We clean solar farms where no mains water reaches the panel rows. We run and repair the machines ourselves, and need a quadcopter that carries its own water and washes panels from the air.

1. It carries 30 kg of water and sprays it at 7 bar. One pass wets a strip at least 1 m wide, and a full tank is sprayed out within 5 minutes.
2. It flies for 0.13 h at full load and lands with at least 20 % of its charge.
3. It uses our 51.8 V, 30 Ah packs: 11 kg, 166 x 256 x 344 mm over the handle. A pack drops onto its socket from above. It has keying grooves and a latch notch.
4. Ready to fly without water, it weighs 39 kg or less, pack included.
5. Full lift is at least 1.5 times the full take-off weight.
6. It takes off from a pad 3.3 m square.
7. For the van it packs down without tools to 1.3 x 1.3 m of floor and 1.05 m of height.
8. It lands at 1 m/s with a full tank and flies again.
9. It can be filled from either side with our 80 mm filling spout.
10. The motors refuse to start with more than 30 L aboard, or while anything that folds is unlocked.
11. It works in sun, rain and its own spray.
12. It senses obstacles ahead and to each side, and gives the pilot a camera view.
13. Our crews change a blade, a motor or the pump on site with hand tools.
14. We need 150 a year. The maker is a small metalworking and plastics shop that doesn't lay up carbon fibre.

**Design reasoning**

**What the water asks of the rotors**

I size for 75 kg at take-off: 30 kg of water and 45 kg of machine. That is 736 N, or 184 N a rotor. Full lift must reach 1,104 N.

Rotor size settles the flight time. With 1,370 mm rotors I estimate 9 kW in hover. Over 0.13 h that takes 1,170 Wh of the pack's 1,554 Wh and leaves 25 %. Hover power goes roughly with one over the diameter, so 1,100 mm rotors would need 11.2 kW and leave 6 %. The motors stand 1,419 mm apart lengthwise and 1,570 mm across. The discs then clear each other by 49 mm, and the spread is 2.79 x 2.94 m.

**Water ahead, battery behind**

The tank sits in the middle, where no disc reaches. Its water centres about 64 mm ahead of the motors' midpoint and the pack 213 mm behind it: 30 x 64 = 1,920 kg mm against 11 x 213 = 2,343. Over 75 kg the difference shifts the balance by 6 mm. As the tank empties, the balance moves aft and the rear motors take more. A pack under the tank would balance at every fill, but the tank's belly already reaches down to 200 mm above the floor. The pack would also no longer drop in from above.

**Folding four arms into a van**

Even with the blades folded, fixed arms would span 1.7 m across the motors. Arms that swing down would hit the floor, since the rotor is 727 mm from the hinge and the arm only 605 mm up. So the arms swing 130 degrees to lie beside the tank. On upright pins, front and rear arms would meet at the same height. The pins therefore lean 6.5 degrees. The front arms fold upward and the rear ones downward, and the folded motors lie 261 mm apart in height. The blades fold back along the arms. Folded, the machine takes about 1.18 x 1.12 m.

**The arm and its lock**

I design for 340 N at the hub. At the end of the root sleeve the lever is 592 mm, so the moment is 201 N m. A 50 x 46 tube has a modulus of 3,480 mm3, which gives 58 MPa. The tube is bought in carbon, because the shop can't lay it and thin aluminium would bring the arm's first bending mode down close to the empty hover speed.

At the hinge the moment is 340 x 0.727 = 247 N m. If the 10 mm pin carried it alone, the bushes, 27 mm between centres, would each see 9.1 kN, or 83 MPa over 10 x 11 mm. The joint's machined faces are the open stop. A hand lever draws them together with a roller behind a hook, which seats 2 degrees past dead centre. The roller's axle is an eccentric that sets about 0.8 kN of preload and takes up wear. A proximity switch in each hook senses the seated roller, and the flight controller won't arm without all four.

Base and knuckle are milled, the base in 7075 and the knuckle in 6061.

**Motors that breathe**

Direct drive needs about 10.7 N m at 1,660 rpm in hover, against a bought motor's 11 N m rated and 21 N m peak. A geared motor would be smaller, but adds a gearbox to keep up at each of four corners. The continuous margin is thin, so vanes under the bell's cap draw air through the winding. The margin is 3 %, which 2 kg more at take-off would use up. The winding's heat must be measured in full-load hover; if it is too great, the motor must grow.

The steel ring behind the magnets is 3 mm thick. Half a pole's flux is 1 T x 8.5 x 18 / 2 = 76.5 uWb, and through 3 x 18 mm that makes 1.42 T. A 2 mm ring would need 2.1 T, and mild steel begins to saturate near 1.7 T. Two 6002 bearings, 35 mm between centres, turn a 20 N m rotor moment into 570 N each.

**Blades without carbon**

The blades are moulded in glass-filled nylon, PA6-GF30. At up to 13 mm thick they would leave voids in one shot, so each is moulded over a core of the same nylon. At 2,400 rpm a 290 g blade with its centre near 297 mm pulls 5.4 kN. The neck's section just outside the eye, about 250 mm2, then carries 22 MPa before any bending.

**A frame that holds the arms square**

Two extruded side beams, 70 mm high, run between 1.9 mm plates above and below, with a block at each arm. Screws alone could slip under the arms' moments, so pressed dowels carry them. Their holes are reamed through plate and block together in a squaring jig. A welded frame would distort and lose its temper at the arm roots.

**Tank, pump and bar**

The tank is rotationally moulded in HDPE with a 3 mm wall, which suits a deep hollow shape at 150 a year. Two necks with a 102 mm bore lean outward, one to each side. The shell holds about twice the rated 30 L, so a level switch warns at 30 L and blocks arming above it.

Six nozzles at 218 mm pitch pass 1.3 L/min each at 7 bar, 7.8 L/min together. A bought diaphragm pump gives 8 L/min at 9 bar. A 7 bar pump would leave the nozzles about 1.15 bar short: hoses and bends take 0.2 bar, the bar's 5 mm inlet 0.35, and I allow 0.3 each for the flow meter and the nozzles' check valves. The pump's bypass is set until the flow meter reads 7.8 L/min, which means 7 bar at the nozzles. It stands on a low deck under the pack, where the water runs down to it. The bar is stainless, 14 x 0.8 mm; with the nozzles blocked, the pump's full 9 bar would put 0.9 x 6.2 / 0.8 = 7.0 MPa in its wall.

**Landing gear**

Each skid is a bow and two legs of 28 x 1.5 mm tube, bent on one radius. One leg shape serves all four corners. Standing full, a foot carries 184 N at 137 mm from the knee: 25 N m over 785 mm3, or 32 MPa. That leaves about eight times for a landing before 6061-T6 yields, not counting the leg's 13° lean and its bolt holes. A 4.76 mm 7075 plate spreads each leg's load to the frame screws.

**Power and leads**

Hover draws 9,000 / 51.8 = 174 A, and the peak is about 365 A. Socket and terminals are rated 400 A. Two 35 mm2 leads feed a varnished board under the hood. Each arm's harness passes a 36 mm bore with rounded edges at the hinge. Four heat-set turns inside the tube pay out the 80 mm that folding takes and draw it back.

**Order of building and repair**

The frame comes first, then skids, deck, hinges, motors, tank, pipework, electronics, covers and blades. A blade comes off with one M8 bolt. Spare blades come in pairs matched within 0.2 g, and both are changed together. At 297 mm and 1,660 rpm, 0.2 g pulls 1.8 N. A new, dry blade beside one that has taken up 2 % of water would be 6 g lighter and pull about 52 N. Each rotor is balanced on its motor without blades, so new pairs need no balancing on site, and a spare motor comes with its own balanced rotor. A motor slides off its tube with its mount, once the pod shells, the phase plug, a cross bolt and two clamp screws are out. Once two screws and the flow meter's hoses and lead are out, the pump's cover lifts 24 mm and slides off aft. Four M4 screws, two hoses and the leads then free the pump.

**Check against the brief**

1. Water and spray: 30 kg; 1.09 m between the outer nozzles; empty in 3.8 minutes. Load and time are met by calculation, and width if the fans still join in the rotors' downwash, which is to be tested. Pressure is met by calculation too: the losses leave 9 - 1.15 = 7.85 bar, and the pump's 8 L/min can keep up 7 x (8 / 7.8)² = 7.4 bar at the nozzles. Its flow and the loss are still to be measured; if they fall short, it takes a larger pump.
2. Flight time: 0.13 h with 25 % left; to be tested.
3. Battery: met in size. The 166 x 256 mm pack drops between hangers 167 mm apart, through a well 262 mm wide, onto guides for its grooves and pawls for its notch. Whether it can give 174 A, and 365 A at peak, the buyer must tell.
4. Mass: missed. The pieces add up to an estimated 45.0 kg, chiefly because aluminium and filled nylon do the work of laid carbon. Baffles, thicker blade necks and stiffer arms will add to that. Will the buyer accept at least 6.0 kg over, or pay for more bought carbon?
5. Lift: about 4 x 305 = 1,220 N, 1.66 times the weight; to be tested.
6. Pad: met, 2.79 x 2.94 m on 3.3 x 3.3 m.
7. Van: met, about 1.18 x 1.12 m of the 1.3 x 1.3 m, and 0.93 m of the 1.05 m in height. On board, only the friction of wave washers holds the stowed blades, so they need loose foam holders, which have yet to be drawn.
8. Landing at 1 m/s: to be tested. To stay within eight times the standing load, legs and feet must give about 1² / (2 x 9.81 x (8 / 2 - 1)) = 0.017 m. Their give must be worked out first, and softer feet fitted if it is less.
9. Filling: met, 102 mm on both sides for the 80 mm spout.
10. Interlocks: provided for the arms and the water by four lock switches and the level switch; to be tested. The blades have no lock to sense, and rotation pulls them straight. So the blades miss the brief's wording: may they fly unlocked?
11. Weather: ASA covers, sealed plugs and potted controllers; to be tested in spray, rain and full sun.
12. Sensing: the camera gives the pilot's view. The radars are to be tested, ahead and at the sides. Level with a front leg, a side radar would look straight at the tube. Each therefore stands about 95 mm ahead of its leg, on a wing of the sensor carrier. The leg is then some 53° off the radar's axis, outside its 80° beam.
13. Repair: met for the pump, for a motor with its own balanced rotor, and for blades, which are changed as matched pairs.
14. Volume: the processes suit 150 a year. Only the arm tubes are carbon, and they are bought.

These weak spots remain:
- The arm's first bending mode, about 28 to 33 Hz, begins right at the full-tank hover speed of 1,660 rpm, or 27.7 Hz. Blades are therefore paired by mass and rotors balanced. Empty, hover falls to 1,660 x √(45 / 75) = 1,286 rpm, where the two blades beat over the arm at 42.9 Hz. The arm must be stiffer, until its mode is measured near 35 Hz, between the two. Full lift, at about 2,200 rpm or 36.7 Hz, then runs close to the mode and must stay brief. That alone doesn't settle it: the arm's swing there must be worked out, and its stiffness or damping changed to suit.
- Moist blades are calculated free of flutter only up to 2,400 rpm. At full lift, 170 N some 0.4 m out puts 68 N m on each neck. Over 390 mm3 that is about 170 MPa, more than moist nylon stands unless the pull of rotation relieves it. They need a spin stand before flight. Before that, the relief must be worked out and the neck thickened to suit.
- The lock's 0.8 kN of preload takes up play but is far too small to hold the lift's moment. Pin, hook and roller carry that, and need a proof load. Each must first be sized for its share of 247 N m.
- The tank has no baffle, so some water sloshes. That can upset the flight, so it needs baffles that pass the necks. Their shape and their hold in the tank have to be worked out.
- A bent leg is a slow repair, because its socket's screws lie under the hinge's hook. They must move to where a key reaches them.
- Frame plates, blocks and side beams are reamed as a set and can't be swapped between machines. Will the buyer take whole frames as spares?

Stiffer arms, thicker blade necks, tank baffles, lock parts sized for their load, socket screws within a key's reach and the blades' foam holders are not yet in the model that follows. Release waits for them, for the buyer's answers and for every test still open.

design.py (build123d, millimetres) builds the pieces and their assembly, and ends with product, the parts list, where each made piece names the folder of its shop programs. Part 1 of 5:

FILE: design.py
"""Quadcopter for washing solar panels: folding arms and blades, water tank, pump and six-nozzle bar.

x runs to the tail, y to starboard, z up from the floor. Millimetres and degrees.
"""
import math
from collections import namedtuple
from functools import cache

from build123d import *


Bore = namedtuple("Bore", "at along d depth kind", defaults=["plain"])  # kind: plain, one wall, ream, blind ream, tap, blind tap
UP, DOWN = (0, 0, 1), (0, 0, -1)
SIDES = (-1, 1)  # port, starboard
CORNERS = [(-1, -1), (-1, 1), (1, -1), (1, 1)]  # (end, side): front port, front starboard, rear port, rear starboard
STANDING = (Align.CENTER, Align.CENTER, Align.MIN)
HANGING = (Align.CENTER, Align.CENTER, Align.MAX)

# Standard parts, by thread size
PITCH = {3: 0.5, 4: 0.7, 5: 0.8, 6: 1, 8: 1.25, 18: 1, 42: 3}
CAP_HEAD = {3: (5.5, 2.5), 4: (7, 3), 5: (8.5, 4), 6: (10, 5)}  # ISO 4762: head, key
BUTTON_HEAD = {3: (5.7, 2), 4: (7.6, 2.5), 5: (9.5, 3), 6: (10.5, 4), 8: (14, 5)}  # ISO 7380: head, key
LOCK_NUT = {3: (5.5, 2.4, 4), 4: (7, 3.2, 5), 5: (8, 4.7, 6.2), 8: (13, 6.8, 9.2)}  # ISO 10511, from M5 up ISO 7040: flats, thread, height
THIN_NUT = {6: (10, 3), 8: (13, 4)}  # ISO 4035: flats, height
CLINCH_BODY, CLINCH_HOLE = 7.9, 5.4  # self-clinching nut M4
WAVE_WASHER = {6: (12, 6.4, 0.5), 12: (24, 13, 0.5)}  # DIN 137, drawn flat
G14, G14_PITCH = 13.16, 1.337  # pipe thread G1/4, ISO 228
SHEET_T, PLATE_T, LEAD_IN = 1.52, 1.9, 0.5
SHUT_OFF = 3.5  # lean of the rims and notches of moulded shells, along which the mould's halves meet

# Skeleton
ARM_Z, ARM_ANGLE, ARM_LENGTH = 605, 51, 727
HINGE_X, HINGE_Y = 252, 220
FOLD_TILT, FOLD_RANGE = 6.5, 130  # the pins lean, so that the folded arms lie one above the other
ROTOR_ANGLES = (86, 93, 94, 89)  # each rotor's stand against its arm
BLADE_SWING = (-130, 126)  # of a clockwise blade, until its neck meets the hub
BLADE_SPLAY = {-1: (10, 10), 1: (60, 18)}  # front and rear: while the arm folds, and stowed

# Centre frame
BEAM_Y, BEAM_W, BEAM_H, BEAM_WEB, BEAM_FLANGE = 189, 30, 70, 1.6, 2
BEAM_RIB = (9, 7)  # screw rib under each flange
BEAM_CABLE_X, BEAM_WINDOW = 70, 48  # where the rear leads enter
SIDE_BEAM_L, CROSS_BEAM_L = 372, 170
BEAM_MITRE, EDGE_TRIM = 30, (9, 4.6, 58)  # the inner web is cut back and padded where the leads leave the beam's front end
SIDE_BEAM_FRONT = (BEAM_W * math.tan(math.radians(BEAM_MITRE)) - SIDE_BEAM_L) / 2
SIDE_BEAM_SCREWS, CROSS_BEAM_SCREWS = (121, 167), (-72, 72)
BEAM_DOWELS, BEAM_DOWEL_D, BLOCK_DOWELS, BLOCK_DOWEL_D, DOWEL_L = (132, 156), 5, [(-37, -19), (-37, 19)], 6, 8
DOWEL_GRIP = 0.02  # the holes are reamed under size, to P7, and hold the m6 dowels of ISO 2338 by their fit alone
CROSS_BEAM_X, CROSS_BEAM_HOLE, CROSS_BEAM_HOLES = {-1: -278, 1: 330}, 42, (-52, 0, 52)
FRAME_LOW, FRAME_TOP = ARM_Z - BEAM_H / 2, ARM_Z + BEAM_H / 2
PLATE_LOW, PLATE_TOP = FRAME_LOW - PLATE_T, FRAME_TOP + PLATE_T
BLOCK_W, BLOCK_BACK = 52, -58
BLOCK_VOID = [(24, 54), (47, 29)]
BLOCK_SCREWS = [(-26, -6), (-26, 6), (-49, -18), (-49, 18)]
SHOULDER = [(196, 204), (220, 223), (262, 189)]  # half outlines of the bay plates: from the middle, lengthwise and across
LEG_EAR = [(196, 204), (220, 223), (246, 206), (296, 207), (312, 192)]
TANK_EDGE = [(220, 0), (220, 118), (166, 170), (112, 174), (112, 204)]
FRONT_TOP_PLATE = [*TANK_EDGE, *SHOULDER, (310, 125), (310, 0)]
FRONT_LOW_PLATE = [*TANK_EDGE, *LEG_EAR, (312, 124), (448, 124), (486, 50), (486, 0)]
REAR_TOP_PLATE = [(100, 0), (100, 120), (72, 144), (72, 204), *SHOULDER, (272, 162), (360, 168), (360, 0)]
REAR_LOW_PLATE = [(100, 0), (100, 150), (112, 174), (112, 204), *LEG_EAR, (360, 146), (360, 0)]
POWER_LEAD, POWER_HOLE = (160, 152), 28
LEG_PLATE_T, LEG_PLATE_REACH = 4.76, 70  # it carries each leg's socket on to the three nearest screws of the block
LEG_PLATE = [(227, 163), (300, 163), (312, 175), *LEG_EAR[:1:-1], (236, 212), (222, 212)]
NOSE_BAR, NOSE_BAR_Y, NOSE_BAR_ENDS, NOSE_BAR_SCREWS = (8, 12), 82, (-445, -250), (-392, -299, -257)  # under the low plate's overhang
PLATE_R = 5
BAY_COVE_R, WELL_R = 30, 10  # inside corners of the bay plates, round which the arms' moments run
DECK_WINDOW = (-362, 0, 64, 120)  # under the board: x, y, length, width
NOSE_WINDOWS = [(-269, 0, 44, 120), *[(-376, side * 103, 96, 26) for side in SIDES]]  # they lighten the front low plate

# Folding hinge: x along the arm, y toward the pin
HINGE_W, LEAF_T, CABLE_BORE, CABLE_EDGE_R = 64, 14, 36, 4
PIN_Y, PIN_D, LUG_R, LUG_H, LUG_ROOT = 44, 10, 11, 38, 18
FORK_GAP, FORK_FLOOR, MILL_R = 40.2, 25, 5
LEAF_SCREWS = [(y, z) for y in (-18, 18) for z in (-22, 22)]
LEAF_SINK = (11, 6.5)
SWITCH_D, SWITCH_L, SWITCH_GAP, SWITCH_TAP = 8, 15, 1.2, 8.5  # it senses the roller only beyond dead centre
SWITCH_RELIEF = (9.6, 5.5)  # beyond the thread, so that the switch's face stands free of the hook: diameter, length
BUSH_D, BUSH_L, BUSH_FLANGE = 12, 12, 18  # flanged plain bush 10 x 12 x 12, ISO 3547
LEVER_AT, LEVER_ARM, LEVER_SET, LEVER_RANGE = (16, -54), 30, 9, 25
LEVER_L, LEVER_BACK, LEVER_LUG_R, LEVER_CHEEK, LEVER_NOSE = 70, 13, 8, 8.4, 10
LEVER_T, LEVER_HEEL, EYE_STOP = 1.9, -8, [(-5.3, -10.6), (-1, -10.6)]  # the open lever's heel lies on a flat of the eye
PRONG_L, PRONG_W, PRONG_Z = 1.6, 5, 5.2  # one for the catch of either hand
LOCK_PIN_D, ROLLER_D, ROLLER_L, HOOK_H, PIN_PLAY = 6, 10, 22.5, 24, 0.04
LEVER_WAVE = 0.9  # working height of the wave washer on each side of the eye, which is 1.6 free and 0.5 flat
LEVER_GAP = HOOK_H + 2 * LEVER_WAVE
ECCENTRIC_D, ECCENTRIC_THROW, ECCENTRIC_BOLT, ECCENTRIC_HEAD = 8, 0.4, 5, 3  # the lock's adjuster
HOOK_END, HOOK_THROAT = -74, (-19.5, -40.2)
HOOK = [(0, -20), (0, HOOK_END), (-28, HOOK_END), (-28, -31.5), (-LEAF_T, -31.5), (-LEAF_T, -20)]
CAM_R, CAM_OVER, CAM_RAMP = 4, 2, 35  # the hook's nose, and how far the shut lever lies past dead centre
ROOT_L, RELIEF_X, KNUCKLE_L, SEAT_X, SEAT_D = 27, 36, 88, 11, 54.1
KNUCKLE_RIB_R, KNUCKLE_RIBS = 6, [(26, 15), (20, 22), (13, 27)]  # inner corner of each step: y, z
KNUCKLE_FLUTE = (9, 5, 2.5)  # z, width, depth
EAR_X, EAR_Z, EAR_SCREW, SLIT_X, SLIT_W = 64, 42, (77, 35), 54, 3
CROSS_BOLT_X = 46
CATCH_T, CATCH_W, CATCH_R, CATCH_SCREW = 0.61, 12, 2.5, 32
CATCH_SLOTS, CATCH_WINDOW = [(0, 6.4, 5.2), (CATCH_SCREW, 4.4, 3.2)], (-22.5, 3.4, 6.4)  # place, length, width
CATCH_LINE, CATCH_OPENS = [(-7, -CATCH_T / 2), (41.3, -CATCH_T / 2), (41.3, -28), (46, -36)], 7
REST_X, REST_T, REST_BORE, REST_WALL, REST_SCREW_Z = 106, 15, 56, 9.5, 20
REST_BEAD_R, REST_BEAD_AT, REST_OPENS = 6.6, (31.3, 60), 6.5  # the bead at the end of the springy jaw, and the jaw's swing
REST_HOLE = (11, 0, 22, 11)  # lightens the foot: place, length, width

# Arm
TUBE_D, TUBE_WALL, SLEEVE_D, SLEEVE_BORE, SLEEVE_END = 50, 2, 54, 50.2, 135
LEAD_HOLE_X, LEAD_HOLE = -104, (36, 20)  # under the controller; the harness's plug passes through its grommet

# Motor pod: origin where the rotor axis meets the tube's, x outward
MOUNT_L, MOUNT_W, MOUNT_BORE, MOUNT_R, TABLE_LOW, TABLE_TOP = 50, 90, 50.2, 28, 22, 31
MOUNT_EAR, MOUNT_SLIT, MOUNT_SCREWS = (18, -40), 3, [(-16, -34), (16, -34)]
MOUNT_VOID = [(25, 13), (25, 27.5), (6, 27.5), (18, 22.5)]
TUBE_END = ARM_LENGTH + MOUNT_L / 2
POD_WALL, POD_COLLAR = 1.6, (54, -153)  # collar: diameter, end
POD_FACETS = [  # heading, distance, at height, lean of the face upward
    *[(heading, reach, 28, 24) for heading, reach in ((2, 92), (45, 88), (90, 87), (135, 88))],
    (2, 92, 28, -14), (45, 88, 28, -12), (90, 87, 28, -7), (135, 88, 28, -7), (178, 100, 28, 0),
    (90, 82, -12, -52), (60, 78, -12, -40), (90, 0, -47, -88), (90, 0, 60, 90 - SHUT_OFF)]
POD_BOX_FACETS = [(2, -79, 0, 0), (178, 141, 0, 0), (90, 54, 0, 0), (90, 54, -22, -24), (178, 141, -28, -20), (2, -79, -30, -30),
                  (90, 0, -59, -88), (90, 0, 90, 88)]
POD_KEEL_FACETS = [(2, 88, 10, -4), (178, 110, 0, 0), (90, 34, 0, -8), (90, 0, -50, -88), (90, 0, 10, 88)]
POD_RIM, POD_BOX_RIM = (90, 0, 47, 90 - SHUT_OFF), (90, 0, 64, 90 - SHUT_OFF)
POD_SCREWS = [(0, MOUNT_W / 2 + 2, 26.5), (-110, 54, 48)]  # under the head
POD_VENT, POD_VENTS = (6.5, 16), [(-122, -59), *[(end * x, -50) for end in SIDES for x in (36, 48, 60)]]  # cooling air in, water out
ESC_X, ESC_SIZE, ESC_LOW = -110, (52, 108 - 2 * POD_WALL, 35), 28
ESC_CLAMP_X, ESC_CLAMP_T, ESC_CLAMP_EAR, ESC_SCREW_Y, ESC_TABLE = -130, 7.94, (14, -38), 33, (38, 4)  # table: half width, thickness
PHASE_PLUG, PHASE_PITCH, PHASE_Z, PHASE_GRIP = (11, 33, 16), 10.5, 36, 8

# Motor
FOOT_D, FOOT_TOP, TOWER_D, TOWER_TOP, MOTOR_PCD = 88, 38, 39, 82.5, 77
STATOR_LOW, STATOR_H, STATOR_BORE, STATOR_D, SLOTS, POLES = 60, 16, 92, 139, 36, 42
SEAT_H, VENT_D, VENT_PCD, FOOT_VENTS, SHELF_VENTS, COIL_END = 7, 21, 63, 6, 8, 4
SHAFT_WASHER = (18, 6.4, 1.6)  # ISO 7093
BEARING = (15, 32, 9)  # 6002-2RS C3, ISO 15
BEARING_Z, BEARING_SEAT = (38, 73), BEARING[1] - 0.025  # P7's mean grip on the ring; it stays tight in warm aluminium
TOWER_BORE, SPACER_COLLAR = 30, (29.6, 1.5, 3)  # the collars centre the inner spacer for the shaft: diameter, width, from each end
BELL_D, RING_LOW, RING_TOP, MAGNET_T, MAGNET_H = 153, 50, 91, 3.5, 18
RING_WALL, RING_LIP = 3, 0.8  # the back iron behind the magnets, and the collar above and skirt below it
CAP_LOW, CAP_WEB, BELL_TOP, BOSS_D, BOSS_TOP, CAP_RIM_BORE = 83.5, 2, 97, 44, 113, 132
RING_SCREW_Z, RING_SCREWS = 87, 8
VANES, VANE_T, VANE_ROOT, VANE_LOW = 16, 1.5, 32, 87  # the fan under the cap
VANE_POST = [(58, VANE_T / 2), (66, 3.5), (80, 3.5)]  # every other vane widens to take a ring screw
SHAFT_SEAT, SPIGOT_D, SPIGOT_H, SHAFT_END = 19, 22, 3, 38.3
SHAFT_CORE_D, SHAFT_CORE_LOW = 15, 86  # a lightening hole in the shaft's thick end, which ends in the drill's point

# Rotor
PIVOT_X, PIVOT_D, PIVOT_BOLT, HUB_R, HUB_POST, HUB_T, HUB_PCD = 55, 12, 8, 17, 37, 5, 33
ROOT_R, ROOT_T, WASHER_T, BRIDGE_T = 18, 13, 1.9, 4.76
WAVE_GAP = 0.9  # the bolt comes tight on the sleeve, and a wave washer gives the blade's friction
HUB_GAP = ROOT_T + 2 * WASHER_T + WAVE_GAP
HUB_SLOT, HUB_SLOT_Z = (15, 5), (9, 17.5)
HUB_BORE, HUB_SINK = 19, SPIGOT_H + 0.1
HUB_FLOOR = HUB_SLOT_Z[0] - HUB_SLOT[1] / 2  # it roofs the hollow shaft, and drains through the lower slots
BLADE_Z = BOSS_TOP + HUB_T + (HUB_GAP + WAVE_GAP) / 2
BRIDGE_Z = BOSS_TOP + HUB_T + HUB_GAP
BLADE = [  # from the pivot: x, leading edge, chord, thickness, pitch, rise
    (8, 14, 28, 12, 0, 0), (35, 16, 33, 12, 5, 0), (70, 20, 58, 10, 15, 0), (120, 24, 92, 8.5, 20, 0), (200, 24, 87, 8, 16, 1),
    (330, 22, 73, 7.2, 12, 2), (470, 19, 58, 5.5, 9, 3), (585, 16, 46, 3, 7, 4), (630, 5, 32, 2, 6, 4)]
BLADE_EDGE, BLADE_SECTIONS, FOIL_STATIONS = 1, 28, (1, 0.8, 0.6, 0.4, 0.22, 0.1, 0.03, 0)
CORE_SHARE, CORE_SECTIONS, CORE_STATIONS, CORE_EYE = 0.3, 21, (0.64, 0.46, 0.28, 0.12), (14, 4.4)  # share of the thickness
CORE_PIP_D, CORE_PIPS = 3, [(x, y) for x in (110, 220, 330, 440) for y in (-10, 6)]  # they centre the core in the second mould

# Tank: the sizes are those of a sharp core, which the skin wraps at TANK_R
TANK_R, TANK_WALL, PAD_T, STRIP_T = 10, 3, 8, 10
TANK_SEAT = PLATE_TOP + PAD_T
TANK_SIDE = [(-252, TANK_SEAT + TANK_R), (102, TANK_SEAT + TANK_R), (102, 762), (76, 826), (40, 848), (-172, 848), (-212, 836), (-252, 765)]
TANK_FRONT = [(198, 600), (198, 803), (130, 852), (68, 852), (46, 828), (0, 828)]
TANK_PLAN = (-252, 102, 198, 18)
TANK_BROW = ((-190, 198, 780), (0.42, -0.62, -0.66))  # facet at each front corner: a point, the way in
TANK_SCOOP = (100, 14)  # in the forehead: half width, depth
TANK_BELLY = [(210, -152, -15, 88, 20), (250, -188, 22, 122, 28), (360, -205, 85, 155, 38), (645, -205, 85, 155, 45), (665, -225, 105, 175, 57)]
TANK_PANEL = (-60, 560, 84, 130, 4)  # raised on each flank: x, z, length, height, rise
TANK_LOW = TANK_BELLY[0][0] - TANK_R
TANK_X, NECK_Y, NECK_Z, NECK_TILT, NECK_D, NECK_BORE, NECK_PITCH, NECK_THREAD = -78, 156, 912, 12, 118, 112.45, 3, 18
SPOUT_D, SPOUT_H, SPOUT_BORE, SPOUT_FLANGE, SPOUT_SPIGOT = 112, 27, 102, 3, 3
SUMP_D, SUMP_L, SUMP_HOLE = 50, 8, 44.45
OUTLET_THREAD, OUTLET_BORE, OUTLET_H, OUTLET_THREAD_L = 42, 26, 20, 11
LEVEL_X, LEVEL_SENSOR, LEVEL_SCREWS = 110, (28, 36, 8), [(3, side * 12) for side in SIDES]  # it faces the wall where 30 L stand
TANK_SCREWS = [(x, side * y) for x, y in ((-239, 108), (88, 161)) for side in SIDES]
TANK_STRIP, STRIP_R = (-20, 176, 20), 4  # x, length, width
PAD_D, PAD_BORE, INSERT_D, TANK_SPACER = 26, 15, 9, (12, 6.4, PAD_T - 1)
FILLER_D, FILLER_H, FILLER_WALL, FILLER_FLUTES, SEAL_T, SEAL_SQUEEZE = 135, 26, 2, 12, 3, 1

# Hood, tray and tail covers
COVER_WALL, HOOD_WALL = 1.9, 2.2
HOOD = [  # x, and half of the section from the rim to the crown
    (-545, [(189, 500), (185, 582), (176, 594), (96, 586), (72, 602), (0, 608)]),
    (-470, [(195, 500), (190, 618), (176, 642), (93, 632), (72, 652), (0, 659)]),
    (-370, [(201, 500), (194, 672), (173, 705), (88, 697), (70, 720), (0, 728)]),
    (-260, [(207, 500), (198, 724), (170, 764), (84, 756), (68, 774), (0, 781)])]
HOOD_NOSE = [(180, 537, 560, 3), (156, 513, 560, 3), (204, 513, 560, 3)]
HOOD_RIM = [(-600, 529), (-520, 529), (-470, 534), (-430, 550), (-368, 610), (-264, 698), (-271, 830)]
HOOD_SLOTS = [(-298, 42), (-305, 140), (-455, 160)]  # x, y of the shallow flutes
HOOD_POSTS = [(-438, 110, FRAME_LOW), (-301, 108, PLATE_TOP)]
HOOD_POST_L, TRAY_POST_L, TAIL_POST_L = 70, 100, 50
TRAY_LOW = PLATE_LOW - TRAY_POST_L - COVER_WALL
TRAY_FACETS = [(180, 529, 530, -1.5), (156, 505, 530, -1.5), (90, 164, 530, -1.5), (0, -319, 530, -1.5),
               (180, 529, 520, -24), (156, 505, 520, -24), (90, 164, 505, -35), (0, 0, TRAY_LOW, -90), (0, 0, 700, 90)]
TRAY_RIM = [(-600, 534), (-470, 546), (-436, 560), (-340, 652), (-280, 652)]
TRAY_GATE = (152, 553)  # opening of the back wall: half width and height of its sill
TRAY_DRAIN = 10  # also lets a driver through to the hood's front screws
TRAY_POSTS = [(x, side * 35) for x in (-470, -412) for side in SIDES]
TAIL_TOP = PLATE_TOP + TAIL_POST_L + COVER_WALL
TAIL_FACETS = [(0, 440, 648, 2), (0, 440, 648, 58), (45, 434, 648, 2), (45, 434, 648, 50), (90, 197, 648, 2), (90, 197, 664, 30),
               (180, -236, 648, 12), (-90, -131, 648, 1.5), (0, 0, TAIL_TOP, 90), (0, 0, 500, -90)]
TAIL_RIM = [(180, 648), (372, 648), (392, 556), (480, 556)]
TAIL_POSTS = [(308, 152), (262, 152)]
ANTENNA_AT, ANTENNA_PCD, COAX_PLUG, ANTENNA_LEAD, ANTENNA_HOLE = (340, 156), 26, (8, 16, 4), (340, 146), 14  # plug: diameter, length, in
LINK_AT, LINK_ANTENNA, LINK_STUD = (-470, 58), (10, 85), (6, 8, 0.75)  # two dipoles hang under the low plate, inside the tray
SPLASH_X, SPLASH_T = -284, 5
TRAY_LEADS, GROMMET_HOLE = [(-350, -95), (-350, 95)], 18

# Battery
BATTERY_X, BATTERY_SIZE, BATTERY_LOW, SOCKET_H = 213, (166, 256, 334), 346, 24
WELL, SOCKET_PLUG = (174, 262), (46, 96, 14)
HANGER_X = BATTERY_SIZE[0] / 2 + 0.5 + SHEET_T / 2
HANGER_FOOT = BATTERY_LOW - SOCKET_H - SHEET_T / 2
HANGER_LINE = [(HANGER_X + 22, PLATE_TOP + SHEET_T / 2), (HANGER_X, PLATE_TOP + SHEET_T / 2), (HANGER_X, HANGER_FOOT), (HANGER_X - 36, HANGER_FOOT)]
HANGER_OUTLINE = [(124, 660), (124, 560), (70, 345), (70, 300)]
HANGER_WINDOW = [(100, 612), (100, 562), (50, 365)]
HANGER_SCREW_X, HANGER_SCREW_Y = HANGER_X + 13, (104, 24, 50)  # close enough for the hanger to keep the top plate's strip from buckling
HANGER_SCREWS = [(end * HANGER_SCREW_X, side * y) for end in SIDES for y in HANGER_SCREW_Y for side in SIDES]
GUIDE_Y, GUIDE_W, GUIDE_T, GUIDE_ENDS, GUIDE_SCREWS = 71, 10, 5, (366, 656), (384, 620, 632)  # both to starboard: they key the pack
GRIP_BAR, GRIP_WELL = (28, 18), (100, 110, 46)
CASE_SCREW, BATTERY_SCREWS = (6, 1.5), [(end * 58, z) for end in SIDES for z in (20, 190)]
SOCKET_SCREWS = [(end * 58, side * 50) for end, side in CORNERS]
LATCH_T, LATCH_RANGE, LATCH_REACH = 6, 20, HANGER_SCREW_Y[2] - HANGER_SCREW_Y[1]  # two pawls behind the pack
LATCH_PLAN = [(-21, 20), (-21, 36), (9, 36), (11, 6), (46, 4), (46, -3), (28, -3), (26, -9), (-5, -9), (-9, 0)]
LATCH_SEAT, LATCH_TAB, LATCH_SPRING = (19, -9), (3, 5), (8.5, 0.8, 39)  # spring: outside, wire, free length
LATCH_SPRING_L = 2 * (HANGER_SCREW_Y[1] + LATCH_SEAT[1])
LATCH_PIVOT, LATCH_FLANGE, LATCH_GAP, LATCH_NOTCH = 8, (13, 1.5), 0.2, (8, 128)
LATCH_BUSH_H = LATCH_T + LATCH_GAP + LATCH_FLANGE[1]

# Skids: lengthwise, and up in the leaning plane
SKID_Y, SKID_LEAN, SKID_D, SKID_WALL, SKID_R = 310, 13, 28, 1.5, 56
SHOE_X, SHOE_D, SHOE_L, SHOE_BORE = 327, 48, 106, 26.8
SHOE_FLUTES, SHOE_FLUTE_D, SHOE_FLUTE_PCD = 8, 8, 29  # in the bore
HUMP, TOE, HEEL, KNEE, THIGH = (138, 119), (246, 0), (430, 0), (464, 160), (322, 442)
SOCKET_TILT, SOCKET_D, SOCKET_CROWN, SOCKET_DEPTH, SOCKET_PCD, SOCKET_BOLT = 20, 38, 19, 36, 22, 39
SOCKET_CORE = 13  # a lightening hole in the crown
SPLICE_D, SPLICE_WALL, SPLICE_L, SPLICE_BOLT = 24.8, 2.4, 76, 20
LEG_BOLT = 54  # above the knee
SADDLE_D, SADDLE_T, TUBE_NUT_L = 22, 5, 14
CRUSH_D, CRUSH_BORE, CRUSH_HOLE, CRUSH_NIP = 8, 5.3, 8.2, 0.2  # sleeves on which the bolts through thin tubes come tight
LARGE_WASHER = {4: (12, 4.3, 1), 5: (15, 5.3, 1.2)}  # ISO 7093
TIE_STATIONS, TIE_LEAD = (130, 260), 16.2  # above the knee; from the leg's middle
BRACE_D, CARRIER_TUBE_D, BRACE_WALL, BRACE_END, BRACE_R = 16, 22, 1.5, 52, 66

# Equipment deck and sensors
RAIL_Y, RAIL, RAIL_WALL, RAIL_ENDS, RAIL_BOLTS = 95, 20, 1.2, (-316, 298), (-270, 0, 122, 280)
DECK_POST_D = 10
DECK_T, DECK_ENDS, DECK_HALF, DECK_LIP, DECK_TAB = 1.21, (-300, 316), 123, 11, 24
DECK_WINDOWS = [(-150, 0, 260, 166), (72, 0, 104, 166), (228, 53, 136, 50)]  # the last airs and drains the pump box
CLAMP_L, CLAMP_H, CLAMP_T, CLAMP_BOLT, CLAMP_GAP = 44, 16, 12.7, 16, 1
RADAR_X, RADAR_Y, RADAR_SCREW, RADAR_WINDOW = -520, 168, 28, (158, 38, 40, 8)  # ahead of the front legs, which would block the view
RADAR_PLUG, CAN_PLUG, RADAR_FOOT, RADAR_LEAD = (-500, 194), (9, 15, 40), 6, (48, 78)
CARRIER = [(-494, 0), (-494, 44), (-464, 44), (-464, 84), (-564, 136), (-564, 210), (-480, 210), (-415, 110), (-415, 44),
           (-403, 44), (-403, 0)]
RADAR_FACETS = [(180, 46, 0, 1), (90, 42, 0, 1), (0, 50, 0, 1), (135, 53, 0, 1), (45, 58, 0, 1), (0, 50, 46, 62), (180, 46, 62, 45),
                (90, 42, 60, 45), (135, 53, 60, 45), (0, 0, 72, 90), (0, 0, 0, -90)]
RADAR_CASE_SCREWS = [(-20, 7), (-20, 40), (30, 7)]
CAMERA_X, CAMERA_SCREW = -474, 20
NOSE_RADAR_X, NOSE_RADAR = -500, (28, 96, 70)
NOSE_RADAR_SCREWS = (-22, -58)
BRACKET_HALF = NOSE_RADAR[1] / 2 + SHEET_T / 2
BRACKET_LINE = [(-BRACKET_HALF, -70), (-BRACKET_HALF, -SHEET_T / 2), (BRACKET_HALF, -SHEET_T / 2), (BRACKET_HALF, -70)]
BRACKET_CHEEK = [(-508, 5), (-508, -70), (-484, -70), (-394, -52), (-394, 5)]
BRACKET_WINDOW = [(-472, -56), (-406, -43), (-406, -16), (-440, -16)]

# Pump, hoses and spray bar
PUMP_X, PUMP_Y, PUMP_AXIS = 228, -19, 46
PUMP_FOOT_T, PUMP_FEET = 4, [(x, side * 33) for x in (-18, 58) for side in SIDES]
PUMP_PORTS = [(19, 40), (-21, 56)]  # inlet, outlet: y, z
PUMP_NOSE, PUMP_BOX, PUMP_BOX_SCREWS, PUMP_BOX_SCREW_Z = -78, (172, 130), (-55, 55), 15
METER_AT, METER_L, METER_H, METER_AXIS, METER_SCREW = (196, -20), 60, 28, 14, 26
PUMP_GATE = (42, 72)  # in the cover's front wall, so that it lifts over the lips and slides off aft: half width, height
PUMP_DOME = (56, -76, 20, 8)  # x, y, radius, height
STRAINER_PORT, STRAINER_COLLAR = (44, 0, -20), (38, 32, 4)  # collar: diameter, throat, thickness with its gasket
HOSE_D, HOSE_BORE, HOSE_R, HOSE_GRIP = 12, 8, 35, 12  # push-in tube 12 x 8
BAR_X, BAR_Z, BAR_D, BAR_WALL, BAR_L = 508, 228, 14, 0.8, 1116
NOZZLE_PITCH, NOZZLES = 218, 6
NOZZLE_Y = [(k - (NOZZLES - 1) / 2) * NOZZLE_PITCH for k in range(NOZZLES)]
PORT_SPIGOT, PORT_DIP, PORT_NECK, PORT_L, PORT_BORE = 8, 2, (10, 9), 18, 5
NOZZLE_END, INLET_END = 47, 35
NOZZLE_THREAD, NOZZLE_SPIGOT, TIP_FLANGE, TIP_D, TIP_ORIFICE = 18, 5, (15, 1.5), 10, 1
HOLDER_COLLAR, BAR_CLAMP, HOLDER_SCREW = (36, 38), (11, 22, 38), 13

# Distribution board
BOARD_X, BOARD, BOARD_T, BOARD_POST = -362, (100, 170), 2.6, 10
BOARD_HOLES = [(end * 43, side * 78) for end, side in CORNERS] + [(end * 43, 0) for end in SIDES]
BOARD_TOP = PLATE_LOW + BOARD_POST + BOARD_T
MOTOR_PLUGS, PLUG_AXIS, PLUG_END = [(end * 18, side * 62) for end, side in CORNERS], 6, 36
PLUG_PITCH, PLUG_HOLE = 11, 5  # the XT90 pattern
TERMINAL, TERMINAL_PINS, TERMINAL_PITCH, TERMINAL_HOLE, LUG_T = (16, 16, 14), 3, 4.2, 2.5, 3
BATTERY_PLUGS, TERMINAL_LEAD = [(20, side * 34) for side in SIDES], (30, 21)  # plus to port, minus to starboard
SERVICE_PLUGS = [(-40, side * 44) for side in SIDES]  # pump, power module
CONTROL_PLUG = (-26, 0)
CONTROLLER_X, CONTROLLER, MODULE_X, MODULE_Y, MODULE = -449, (62, 52, 20), -438, 68, (44, 44, 16)


# ---------------------------------------------------------------- shapes that many pieces share

def sin(angle):
    return math.sin(math.radians(angle))


def cos(angle):
    return math.cos(math.radians(angle))


def tan(angle):
    return math.tan(math.radians(angle))


def polar(radius, angle):
    return radius * cos(angle), radius * sin(angle)


def spot(place, *at):
    """A point of a placed piece, in the frame outside it."""
    return (place * Pos(*at)).position


def way(place, *along):
    return spot(place, *along) - place.position


def facing(at, along):
    """The place of a screw whose shank runs from `at` along `along`."""
    return Plane(at, z_dir=-Vector(along)).location


def mirrored_x(half):
    return [*half, *[(-a, b) for a, b in reversed(half) if a]]


def mirrored_y(half):
    """A plan from its starboard half, whose first and last points lie on the centre line."""
    return [*half[1:-1], *[(a, -b) for a, b in reversed(half[1:-1])]]


def octagon(x0, x1, half, cut):
    return mirrored_y([(x1, 0), (x1, half - cut), (x1 - cut, half), (x0 + cut, half), (x0, half - cut), (x0, 0)])


def outline(points, radius=0):
    area = sum(a[0] * b[1] - a[1] * b[0] for a, b in zip(points, [*points[1:], points[0]]))
    with BuildSketch() as sketch:
        Polygon(*(points if area > 0 else points[::-1]), align=None)
        if radius:
            fillet(sketch.vertices(), radius)
    return sketch.sketch


def nearest(vertices, *points):
    return [vertices.sort_by_distance(point)[0] for point in points]


def prism(plane, points, half=1000, radius=0):
    with BuildPart() as part:
        with BuildSketch(plane):
            add(outline(points, radius))
        extrude(amount=half, both=True)
    return part.part


def turned(profile):
    """A solid about z from its half section (radius, z)."""
    with BuildPart() as part:
        with BuildSketch(Plane.XZ):
            add(outline(profile))
        revolve(axis=Axis.Z)
    return part.part


def ring_profile(outside, bore, low, high, edge=0.3):
    r, R = bore / 2, outside / 2
    return [(r + edge, low), (R - edge, low), (R, low + edge), (R, high - edge), (R - edge, high), (r + edge, high), (r, high - edge),
            (r, low + edge)]


def ring(outside, bore, height, low=0):
    with BuildPart() as part:
        with BuildSketch(Plane.XY.offset(low)):
            Circle(outside / 2)
            Circle(bore / 2, mode=Mode.SUBTRACT)
        extrude(amount=height)
    return part.part


def faceted(facets, inset=0, twin=True):
    """A convex body inside flat facets (heading, distance, at height, lean); twin repeats each on the other side."""
    with BuildPart() as part:
        Box(2400, 2400, 2400)
        for heading, reach, z, lean in facets:
            for turn in (heading, -heading) if twin and heading % 180 else (heading,):
                normal = Vector(*polar(cos(lean), turn), sin(lean))
                split(bisect_by=Plane(Vector(*polar(reach, turn), z) - normal * inset, z_dir=-normal))
    return part.part


def coved(facets, wall, twin=True):
    """The room inside a faceted shell; its corners are rounded with half the wall"""
    with BuildPart() as part:
        add(faceted(facets, 1.5 * wall, twin))
        offset(amount=wall / 2, kind=Kind.ARC)
    return part.part


def folded(plane, line, thickness, width, radius=None):
    """Sheet bent along its middle line, which lies in `plane`."""
    with BuildPart() as part:
        with BuildLine(plane) as path:
            FilletPolyline(*line, radius=(radius or thickness) + thickness / 2)
        start, after = (plane.from_local_coords(point) for point in line[:2])
        with BuildSketch(Plane(start, x_dir=plane.z_dir, z_dir=after - start)):
            Rectangle(width, thickness)
        sweep(path=path.wire())
    return part.part


def bent_tube(points, outside, bore, radius):
    points = [Vector(point) for point in points]
    with BuildPart() as part:
        with BuildLine() as path:
            last = points[0]
            for before, corner, after in zip(points, points[1:], points[2:]):
                into, out = (corner - before).normalized(), (after - corner).normalized()
                setback = radius * tan(into.get_angle(out) / 2)
                Line(last, corner - into * setback)
                last = corner + out * setback
                TangentArc(corner - into * setback, last, tangent=into)
            Line(last, points[-1])
        with BuildSketch(Plane(points[0], z_dir=points[1] - points[0])):
            Circle(outside / 2)
            Circle(bore / 2, mode=Mode.SUBTRACT)
        sweep(path=path.wire())
    return part.part


def pilot_depth(bore):
    return bore.depth + 3 * PITCH[bore.d]


def drill(bores):
    """Cuts holes in the part being built. A blind thread has its pilot hole below it."""
    sizes = [(bore, bore.d, bore.depth) for bore in bores]
    sizes += [(bore, bore.d - PITCH[bore.d], pilot_depth(bore)) for bore in bores if bore.kind == "blind tap"]
    add([Solid.make_cylinder(d / 2, depth, Plane(bore.at, z_dir=bore.along)) for bore, d, depth in sizes], mode=Mode.SUBTRACT)


def lead_in(d, *mouths):
    """Chamfers bores in the part being built; a mouth is (at, along)."""
    add([Solid.make_cone(d / 2 + LEAD_IN, d / 2 - LEAD_IN, 2 * LEAD_IN, Plane(at, z_dir=along)) for at, along in mouths], mode=Mode.SUBTRACT)


def across(at, along, d, span):
    """A hole right through a tube or bar of width `span`, centred on `at`."""
    along = Vector(along).normalized()
    return Bore(Vector(at) - along * (span / 2), along, d, span)


# ---------------------------------------------------------------- where the links lie

def arm_place(end, side):
    return Pos(end * HINGE_X, side * HINGE_Y, ARM_Z) * Rot(0, 0, side * (ARM_ANGLE if end > 0 else 180 - ARM_ANGLE))


def turned_over(end, side):
    return Rot(0 if end == side else 180, 0, 0)


def knuckle_place(end, side):
    return arm_place(end, side) * turned_over(end, side)


def lean(side):
    return Rot(0, -side * FOLD_TILT, 0)


def hinge_place(end, side):
    return knuckle_place(end, side) * lean(side)


def pin_place(end, side, x, y):
    """On a pin of the hinge, z upward."""
    return hinge_place(end, side) * Pos(x, y) * turned_over(end, side)


def roller_at(opened=0):
    return Vector(LEVER_AT) - Vector(polar(LEVER_ARM, LEVER_SET - opened))


def on_open_lever(x, y):
    return tuple(spot(Pos(LEVER_AT) * Rot(0, 0, LEVER_SET - LEVER_RANGE), x, y, 0))[:2]


def folded_tube():
    """Where the folded front arm passes its rest: out from the beam's face, up from its middle."""
    pin = pin_place(-1, 1, 0, PIN_Y)
    arm = pin * Rot(0, 0, -FOLD_RANGE) * pin.inverse() * arm_place(-1, 1)
    at = spot(arm, (REST_X - arm.position.X) / way(arm, 1, 0, 0).X, 0, 0)
    return at.Y - BEAM_Y - BEAM_W / 2, at.Z - ARM_Z


def neck_place(side):
    return Pos(TANK_X, side * NECK_Y, NECK_Z) * Rot(-side * NECK_TILT, 0, 0)


def mouth_place(side):
    return neck_place(side) * Pos(0, 0, -SPOUT_H)


def skid_place(side):
    """x lengthwise, y up the leaning plane, z inward."""
    return Rot(0, 0, 90 - side * 90) * Pos(0, SKID_Y, SHOE_D / 2) * Rot(90 + SKID_LEAN, 0, 0)


def leg_place(end, side):
    return skid_place(side) * Rot(0, 0 if end == side else 180, 0)


def on_leg(end, side, point):
    """On the middle line of a leg, z outward."""
    return facing(spot(leg_place(end, side), *point), way(skid_place(side), *UP))


def socket_place(end, side):
    axis = way(leg_place(end, side), *HIP_WAY)
    return Plane(spot(leg_place(end, side), *HIP), x_dir=Vector(UP) - axis * axis.Z, z_dir=axis).location


HIP_WAY = Vector(polar(1, 90 + math.degrees(math.acos(cos(SOCKET_TILT) / cos(SKID_LEAN)))))
HIP = Vector(THIGH) + HIP_WAY * (((PLATE_LOW - LEG_PLATE_T - SHOE_D / 2) / cos(SKID_LEAN) - THIGH[1]) / HIP_WAY.Y)
SEAM = (Vector(HUMP) + Vector(TOE)) / 2
SEAM_WAY = (Vector(HUMP) - Vector(TOE)).normalized()
SHIN_WAY = (Vector(THIGH) - Vector(KNEE)).normalized()
SHIN_BACK = SHIN_WAY.cross(Vector(UP))
SHIN_HOLE = Vector(KNEE) + SHIN_WAY * LEG_BOLT
HIP_HOLE = HIP - HIP_WAY * SOCKET_BOLT
SEAM_HOLES = [SEAM - SEAM_WAY * SPLICE_BOLT, SEAM + SEAM_WAY * SPLICE_BOLT]  # in the leg, in the bow
HUMP_HOLE = Vector(0, HUMP[1])
BRACE_SEATS = [(SEAM_HOLES[1], SEAM_WAY), (HUMP_HOLE, Vector(1, 0)), (SHIN_HOLE, SHIN_WAY)]  # low brace, deck bearer, carrier tube
DECK_LINE = mirrored_x([(DECK_T / 2 - DECK_HALF + DECK_TAB * tan(1), DECK_TAB), (DECK_T / 2 - DECK_HALF, DECK_T / 2)])


def brace_line(hole):
    """A cross tube's ends are bent square to the leaning skids."""
    reach = SKID_D / 2 + SADDLE_T
    return [spot(on_leg(-1, side, hole), 0, 0, -depth) for side, depth in ((-1, reach), (-1, reach + BRACE_END), (1, reach + BRACE_END), (1, reach))]


BRACE_AT, CARRIER_TUBE_AT = brace_line(SEAM_HOLES[1])[1], brace_line(SHIN_HOLE)[1]
BEARER_Z = brace_line(HUMP_HOLE)[1].Z
DECK_LOW = BEARER_Z + BRACE_D / 2
DECK_TOP = DECK_LOW + DECK_T
CARRIER_Z = CARRIER_TUBE_AT.Z + CLAMP_H
CLAMP_BOLTS = [(CARRIER_TUBE_AT.X + end * CLAMP_BOLT, side * RAIL_Y) for end, side in CORNERS]
PUMP_PLACE = Pos(PUMP_X, PUMP_Y, DECK_TOP)
METER_PLACE = Pos(*METER_AT, DECK_TOP + PUMP_BOX[1]) * Rot(0, 0, 90)
DECK_NUTS = [Pos(PUMP_X + x, -DECK_HALF, DECK_T / 2) * Rot(89, 0, 0) * Pos(0, PUMP_BOX_SCREW_Z) for x in PUMP_BOX_SCREWS]
SOCKET_FACE = Rot(0, SOCKET_TILT, 0)
SOCKET_TAPS = [SOCKET_FACE * Pos(*polar(SOCKET_PCD / 2, angle)) for angle in (0, 120, 240)]
MOTOR_SCREWS = [polar(MOTOR_PCD / 2, angle) for angle in (60, 120, 240, 300)]
HUB_SCREWS = [polar(HUB_PCD / 2, 45 + 90 * k) for k in range(4)]
ANTENNA_SCREWS = [polar(ANTENNA_PCD / 2, angle) for angle in (60, 180, 300)]
RING_ANGLES = [360 / RING_SCREWS * k for k in range(RING_SCREWS)]
RADAR_SCREWS = [(RADAR_X + end * RADAR_SCREW, side * RADAR_Y) for end, side in CORNERS]
LEVEL_POINTS = [(LEVEL_X + x, y) for x, y in LEVEL_SCREWS]


def plate_screws(end):
    """Where both plates of a bay are screwed to its blocks and beams."""
    blocks = [tuple(spot(arm_place(end, side), x, y, 0))[:2] for side in SIDES for x, y in BLOCK_SCREWS]
    return [*blocks, *[(end * x, side * BEAM_Y) for side in SIDES for x in SIDE_BEAM_SCREWS], *[(CROSS_BEAM_X[end], y) for y in CROSS_BEAM_SCREWS]]


def block_dowels(end):
    return [tuple(spot(arm_place(end, side), x, y, 0))[:2] for side in SIDES for x, y in BLOCK_DOWELS]


def beam_dowels(end):
    return [(end * x, side * BEAM_Y) for side in SIDES for x in BEAM_DOWELS]


def socket_screws(end):
    return [tuple((socket_place(end, side) * tap).position)[:2] for side in SIDES for tap in SOCKET_TAPS]


def leg_plate_screws(end):
    hips = [socket_place(end, side).position for side in SIDES]
    return [at for at in plate_screws(end) if any(math.dist(at, (hip.X, hip.Y)) < LEG_PLATE_REACH for hip in hips)]


def pairs(*points):
    return [(point[0], side * point[1]) for point in points for side in SIDES]


# ---------------------------------------------------------------- centre frame

def beam_section():
    with BuildSketch() as sketch:
        RectangleRounded(BEAM_W, BEAM_H, 2)
        with BuildSketch(mode=Mode.SUBTRACT) as void:
            Rectangle(BEAM_W - 2 * BEAM_WEB, BEAM_H - 2 * BEAM_FLANGE)
            with GridLocations(1, BEAM_H, 1, 2):
                Rectangle(BEAM_RIB[0], 2 * BEAM_RIB[1], mode=Mode.SUBTRACT)
            fillet(void.vertices(), 1.5)
    return sketch.sketch


def flange_taps(stations):
    return [Bore((x, 0, up * BEAM_H / 2), (0, 0, -up), 5, BEAM_RIB[1], "tap") for x in stations for up in SIDES]


def dowel_seats(points, d, kind):
    return [Bore((x, y, up * BEAM_H / 2), (0, 0, -up), d - DOWEL_GRIP, DOWEL_L, kind) for x, y in points for up in SIDES]


SIDE_BEAM_BORES = [
    *dowel_seats([(end * x, 0) for end in SIDES for x in BEAM_DOWELS], BEAM_DOWEL_D, "ream"),
    *flange_taps([end * x for end in SIDES for x in SIDE_BEAM_SCREWS]),
    *[Bore((end * REST_X, web * BEAM_W / 2, up * REST_SCREW_Z), (0, -web, 0), d, 2 * BEAM_WEB)
      for end, up in CORNERS for web, d in ((-1, 4.5), (1, 8))],  # the rest screws' heads pass through the inner web
    Bore((BEAM_CABLE_X, BEAM_W / 2, 0), (0, -1, 0), BEAM_WINDOW, 4, "one wall")]
CROSS_BEAM_BORES = [*flange_taps(CROSS_BEAM_SCREWS), *[across((x, 0, 0), (0, 1, 0), CROSS_BEAM_HOLE, BEAM_W) for x in CROSS_BEAM_HOLES]]


def beam(length, bores):
    with BuildPart() as part:
        with BuildSketch(Plane.YZ):
            add(beam_section())
        extrude(amount=length / 2, both=True)
        drill(bores)
    return part.part


def make_side_beam():
    with BuildPart() as part:
        add(beam(SIDE_BEAM_L, SIDE_BEAM_BORES))
        split(bisect_by=Plane((SIDE_BEAM_FRONT, 0, 0), z_dir=polar(1, -BEAM_MITRE)))
    return part.part


def make_cross_beam():
    return beam(CROSS_BEAM_L, CROSS_BEAM_BORES)


def block_section():
    with BuildSketch() as sketch:
        RectangleRounded(BLOCK_W, BEAM_H, 2)
        with BuildSketch(mode=Mode.SUBTRACT) as void:
            for size in BLOCK_VOID:
                Rectangle(*size)
            fillet(void.vertices(), 2)
    return sketch.sketch


BLOCK_BORES = [
    *dowel_seats(BLOCK_DOWELS, BLOCK_DOWEL_D, "blind ream"),
    *[Bore(spot(lean(-1), -LEAF_T, y, z), way(lean(-1), -1, 0, 0), 6, 15, "blind tap") for y, z in LEAF_SCREWS],
    *[Bore((x, y, up * BEAM_H / 2), (0, 0, -up), 5, 10, "tap" if abs(y) < BLOCK_VOID[0][0] / 2 else "blind tap")
      for x, y in BLOCK_SCREWS for up in SIDES]]


def make_corner_block():
    with BuildPart() as part:
        with BuildSketch(Plane.YZ):
            add(block_section())
        extrude(amount=BLOCK_BACK)
        split(bisect_by=Plane(spot(lean(-1), -LEAF_T, 0, 0), z_dir=way(lean(-1), -1, 0, 0)))
        drill(BLOCK_BORES)
    return part.part


def plate(points, holes, windows=(), thickness=PLATE_T, cove=PLATE_R):
    """holes: (diameter, centres); windows: (x, y, length, width, corner radius); cove: radius of the outline's inside corners."""
    rounded = outline(points, PLATE_R).face()
    with BuildPart() as part:
        with BuildSketch() as sketch:
            add(outline(points))
            for corner in points:
                fillet(nearest(sketch.vertices(), corner), cove if rounded.is_inside(corner) else PLATE_R)
            for d, centres in holes:
                with Locations(*centres):
                    Circle(d / 2, mode=Mode.SUBTRACT)
            for x, y, *size in windows:
                with Locations((x, y)):
                    RectangleRounded(*size, mode=Mode.SUBTRACT)
        extrude(amount=thickness)
    return part.part


def dowel_bores(end):
    """The dowels set each arm's heading, and carry its moment into the plates without slip.

    Each hole is drilled and reamed through the plate and its block or beam together, with the frame screwed up in its squaring jig.
    The pieces are marked as a set before they go to be anodised.
    """
    return [Bore((x, y, PLATE_T), DOWN, d - DOWEL_GRIP, PLATE_T, "ream")
            for d, points in ((BLOCK_DOWEL_D, block_dowels(end)), (BEAM_DOWEL_D, beam_dowels(end))) for x, y in points]

def bay_plate(end, half, holes, windows=()):
    with BuildPart() as part:
        add(plate(mirrored_y([(end * x, y) for x, y in half]), [(5.5, plate_screws(end)), *holes], windows, cove=BAY_COVE_R))
        drill(dowel_bores(end))
    return part.part


def make_front_top_plate():
    return bay_plate(-1, FRONT_TOP_PLATE, [(6.6, TANK_SCREWS[:2]), (4.5, pairs(HOOD_POSTS[1]))])


NOSE_BAR_POINTS = pairs(*[(x, NOSE_BAR_Y) for x in NOSE_BAR_SCREWS])
NOSE_BAR_TAPS = [Bore((x, 0, NOSE_BAR[1] / 2), DOWN, 4, NOSE_BAR[1], "tap") for x in NOSE_BAR_SCREWS]


def make_nose_bar():
    with BuildPart() as part:
        with BuildSketch(Plane.YZ.offset(NOSE_BAR_ENDS[0])):
            Rectangle(*NOSE_BAR)
        extrude(amount=NOSE_BAR_ENDS[1] - NOSE_BAR_ENDS[0])
        drill(NOSE_BAR_TAPS)
    return part.part


def make_leg_plate():
    holes = [(5.5, [at for at in leg_plate_screws(1) + socket_screws(1) if at[1] > 0])]
    return plate(LEG_PLATE, holes, thickness=LEG_PLATE_T, cove=BAY_COVE_R)


def make_front_low_plate():
    holes = [(5.5, socket_screws(-1)), (4.5, pairs(HOOD_POSTS[0]) + NOSE_BAR_POINTS), (CLINCH_HOLE, TRAY_POSTS),
             (4.2, [(BOARD_X + x, y) for x, y in BOARD_HOLES]), (LINK_STUD[0] + 0.4, pairs(LINK_AT)),
             (18, [*TANK_SCREWS[:2], *pairs(HOOD_POSTS[1])])]  # ways for the driver
    return bay_plate(-1, FRONT_LOW_PLATE, holes, [(*window, 10) for window in (DECK_WINDOW, *NOSE_WINDOWS)])


def make_rear_top_plate():
    nuts = [*[(BATTERY_X + x, y) for x, y in HANGER_SCREWS], *pairs(*TAIL_POSTS)]
    return bay_plate(1, REAR_TOP_PLATE, [(6.6, TANK_SCREWS[2:]), (CLINCH_HOLE, nuts), (ANTENNA_HOLE, pairs(ANTENNA_LEAD))],
                     [(BATTERY_X, 0, *WELL, WELL_R)])


def make_rear_low_plate():
    """A closed ring round the battery: it ties the rear arms together on both sides of their roots."""
    holes = [(5.5, socket_screws(1)), (POWER_HOLE, pairs(POWER_LEAD)), (3.4, LEVEL_POINTS)]
    return bay_plate(1, REAR_LOW_PLATE, holes, [(BATTERY_X, 0, *WELL, WELL_R)])


def make_battery_hanger():
    with BuildPart() as part:
        add(folded(Plane.XZ, HANGER_LINE, SHEET_T, WELL[1]))
        add(prism(Plane.YZ, mirrored_x(HANGER_OUTLINE)), mode=Mode.INTERSECT)
        add(prism(Plane.YZ, mirrored_x(HANGER_WINDOW), radius=12), mode=Mode.SUBTRACT)
        drill([across((x, y, PLATE_TOP), UP, 4.5, 10) for x, y in HANGER_SCREWS if x > 0])
        drill([across((HANGER_X, side * GUIDE_Y, z), (1, 0, 0), 3.2, 10) for side in SIDES for z in GUIDE_SCREWS])
        drill([across((x, y, HANGER_FOOT), UP, 5.5, 10) for x, y in SOCKET_SCREWS[2:]])
    return part.part


GUIDE_TAPS = [Bore((0, z, 0), UP, 3, GUIDE_T, "tap") for z in GUIDE_SCREWS]


def make_battery_guide():
    """y is up; the pointed end finds the pack's groove."""
    low, high = GUIDE_ENDS
    with BuildPart() as part:
        extrude(outline(mirrored_x([(GUIDE_W / 2, low), (GUIDE_W / 2, high - 12), (1.5, high)]), 1), amount=GUIDE_T)
        drill(GUIDE_TAPS)
    return part.part


LATCH_BUSH = [(LATCH_PIVOT / 2 - 0.3, 0), (LATCH_PIVOT / 2, 0.3), (LATCH_PIVOT / 2, LATCH_T + LATCH_GAP), (LATCH_FLANGE[0] / 2, LATCH_T + LATCH_GAP),
              (LATCH_FLANGE[0] / 2, LATCH_BUSH_H)]
LATCH_BUSH_BORE = 4.2


def make_battery_latch():
    """A pawl: x aft, y outward. The pack pushes its nose aside on the way in; the ends of the slot are its stops."""
    with BuildPart() as part:
        with BuildSketch():
            add(outline(LATCH_PLAN, 2))
            with Locations(LATCH_SEAT):
                Rectangle(*LATCH_TAB, align=(Align.CENTER, Align.MAX))
            Circle(LATCH_PIVOT / 2 + 0.15, mode=Mode.SUBTRACT)
            with BuildLine(mode=Mode.PRIVATE) as track:
                CenterArc((0, 0), LATCH_REACH, 90.3, LATCH_RANGE - 0.6)
            SlotArc(track.wire(), LATCH_PIVOT + 0.3, mode=Mode.SUBTRACT)
        extrude(amount=LATCH_T)
    return part.part


def make_latch_spring():
    outside, wire, _ = LATCH_SPRING
    return ring(outside, outside - 2 * wire, LATCH_SPRING_L)


def make_latch_bush():
    """Screwed down tight, so that turning the latch doesn't turn the screw."""
    return turned([(LATCH_BUSH_BORE / 2, 0), *LATCH_BUSH, (LATCH_BUSH_BORE / 2, LATCH_BUSH_H)])


REST_BORES = [Bore((0, up * REST_SCREW_Z, REST_T / 2), (1, 0, 0), 4, 12, "blind tap") for up in SIDES]
REST_AT = Vector(folded_tube()) + Vector((REST_BORE - TUBE_D) / 2 - 0.4, 0)
REST_R = REST_BORE / 2 + REST_WALL


def make_arm_rest():
    """A clip for the folded arm, whose far jaw springs over the tube: x out from the beam, y toward the arm."""
    out, rise, reach = REST_AT.X, REST_AT.Y, REST_R
    with BuildPart() as part:
        with BuildSketch() as sketch:
            add(outline([(0, -30), (19, -30), (22, 6), (out - 14, rise - reach + 4), (out - reach + 3, rise - 4), (22, 33), (0, 31)]))
            with Locations((out, rise)):
                Circle(reach)
                Circle(REST_BORE / 2, mode=Mode.SUBTRACT)
                add(outline([(0, 0), (2, 0), (2, -2 * reach), (2 * reach, 0), polar(2 * reach, REST_BEAD_AT[1])]), mode=Mode.SUBTRACT)
            with Locations(REST_AT + polar(*REST_BEAD_AT)):
                Circle(REST_BEAD_R)
            fillet(sketch.vertices().filter_by(lambda v: v.X > 10 and v.Y < rise - 1), 2.5)
            with Locations(REST_HOLE[:2]):
                SlotOverall(*REST_HOLE[2:], rotation=90, mode=Mode.SUBTRACT)
        extrude(amount=REST_T)
        drill(REST_BORES)
    return part.part


# ---------------------------------------------------------------- folding hinge and arm

def lug_plan(hand, root):
    """A pin lug on the half that lies on the `hand` side of the joint face."""
    with BuildSketch() as sketch:
        add(outline([(0, 0), (hand * root, 0), (hand * root, HINGE_W / 2), (hand * LUG_R * cos(30), PIN_Y + LUG_R * sin(30)), (0, PIN_Y)]))
        with Locations((0, PIN_Y)):
            Circle(LUG_R)
        fillet(nearest(sketch.vertices(), (0, PIN_Y - LUG_R)), MILL_R)
    return sketch.sketch


SWITCH_AT = Vector(roller_at().X, HOOK_END)


def hook_throat():
    """The roller rides over the round nose, which draws the joint faces together, and drops into its seat beyond dead centre."""
    reach = LEVER_ARM * cos(CAM_OVER) - math.sqrt((CAM_R + ROLLER_D / 2) ** 2 - (LEVER_ARM * sin(CAM_OVER)) ** 2)
    nose, seat_r = Vector(LEVER_AT) - Vector(polar(reach, LEVER_SET - CAM_OVER)), ROLLER_D / 2 + 0.05
    toward = (roller_at() - nose).normalized()
    touch, seat, ramp = nose + toward * CAM_R, nose + toward * (CAM_R + seat_r), nose + polar(CAM_R, CAM_RAMP)
    back, roof = HOOK_THROAT
    with BuildSketch() as sketch:
        with BuildLine():
            ThreePointArc(ramp, nose + (0, CAM_R), touch)
            bed = ThreePointArc(touch, seat - (0, seat_r), seat - polar(seat_r, LEVER_SET))
            Polyline(bed @ 1, (back, LEVER_AT[1]), HOOK_THROAT, (1, roof), (1, ramp.Y - (1 - ramp.X) / tan(CAM_RAMP)), ramp)
        make_face()
        fillet(nearest(sketch.vertices(), HOOK_THROAT), MILL_R)
    return sketch.sketch


def cable_way():
    """From a joint face inward; the harness runs over its rounded edge when the arm folds."""
    r, rim = CABLE_BORE / 2, CABLE_BORE / 2 + CABLE_EDGE_R + 0.5
    with BuildPart() as part:
        with BuildSketch(Plane.XZ) as half:
            add(outline([(0, -1), (rim, -1), (rim, 0), (r, 0), (r, LEAF_T + 1), (0, LEAF_T + 1)]))
            fillet(nearest(half.vertices(), (r, 0)), CABLE_EDGE_R)
        revolve(axis=Axis.Z)
    return part.part


def make_hinge_base():
    with BuildPart() as part:
        Box(LEAF_T, HINGE_W - 12, HINGE_W, align=(Align.MAX, Align.CENTER, Align.CENTER))
        extrude(lug_plan(-1, LEAF_T), amount=HINGE_W / 2, both=True)
        with BuildSketch() as hook:
            add(outline(HOOK))
            fillet(nearest(hook.vertices(), *HOOK[1:4]), 8)
            fillet(nearest(hook.vertices(), HOOK[4]), MILL_R)
            add(hook_throat(), mode=Mode.SUBTRACT)
        extrude(amount=HOOK_H / 2, both=True)
        with BuildSketch(Plane.YZ):
            with Locations((FORK_FLOOR, 0)):
                RectangleRounded(50, FORK_GAP, MILL_R, align=(Align.MIN, Align.CENTER))
        extrude(amount=20, both=True, mode=Mode.SUBTRACT)
        add(Rot(0, -90, 0) * cable_way(), mode=Mode.SUBTRACT)
        drill([Bore((0, y, z), (-1, 0, 0), d, depth) for y, z in LEAF_SCREWS for d, depth in ((6.6, LEAF_T), LEAF_SINK)])
        drill([Bore(SWITCH_AT, (0, 1, 0), SWITCH_D, SWITCH_TAP), across((0, PIN_Y, 0), UP, PIN_D, HINGE_W)])
        drill([Bore(SWITCH_AT + (0, SWITCH_TAP), (0, 1, 0), *SWITCH_RELIEF)])
        lead_in(PIN_D, *[((0, PIN_Y, up * HINGE_W / 2), (0, 0, -up)) for up in SIDES])
    return part.part


def catch_place(side):
    return Pos(CROSS_BOLT_X, -HINGE_W / 2) * lean(side)


def catch_tap(side):
    return Bore(spot(catch_place(side), CATCH_SCREW, 0, 0), (0, 1, 0), 3, 7, "tap")
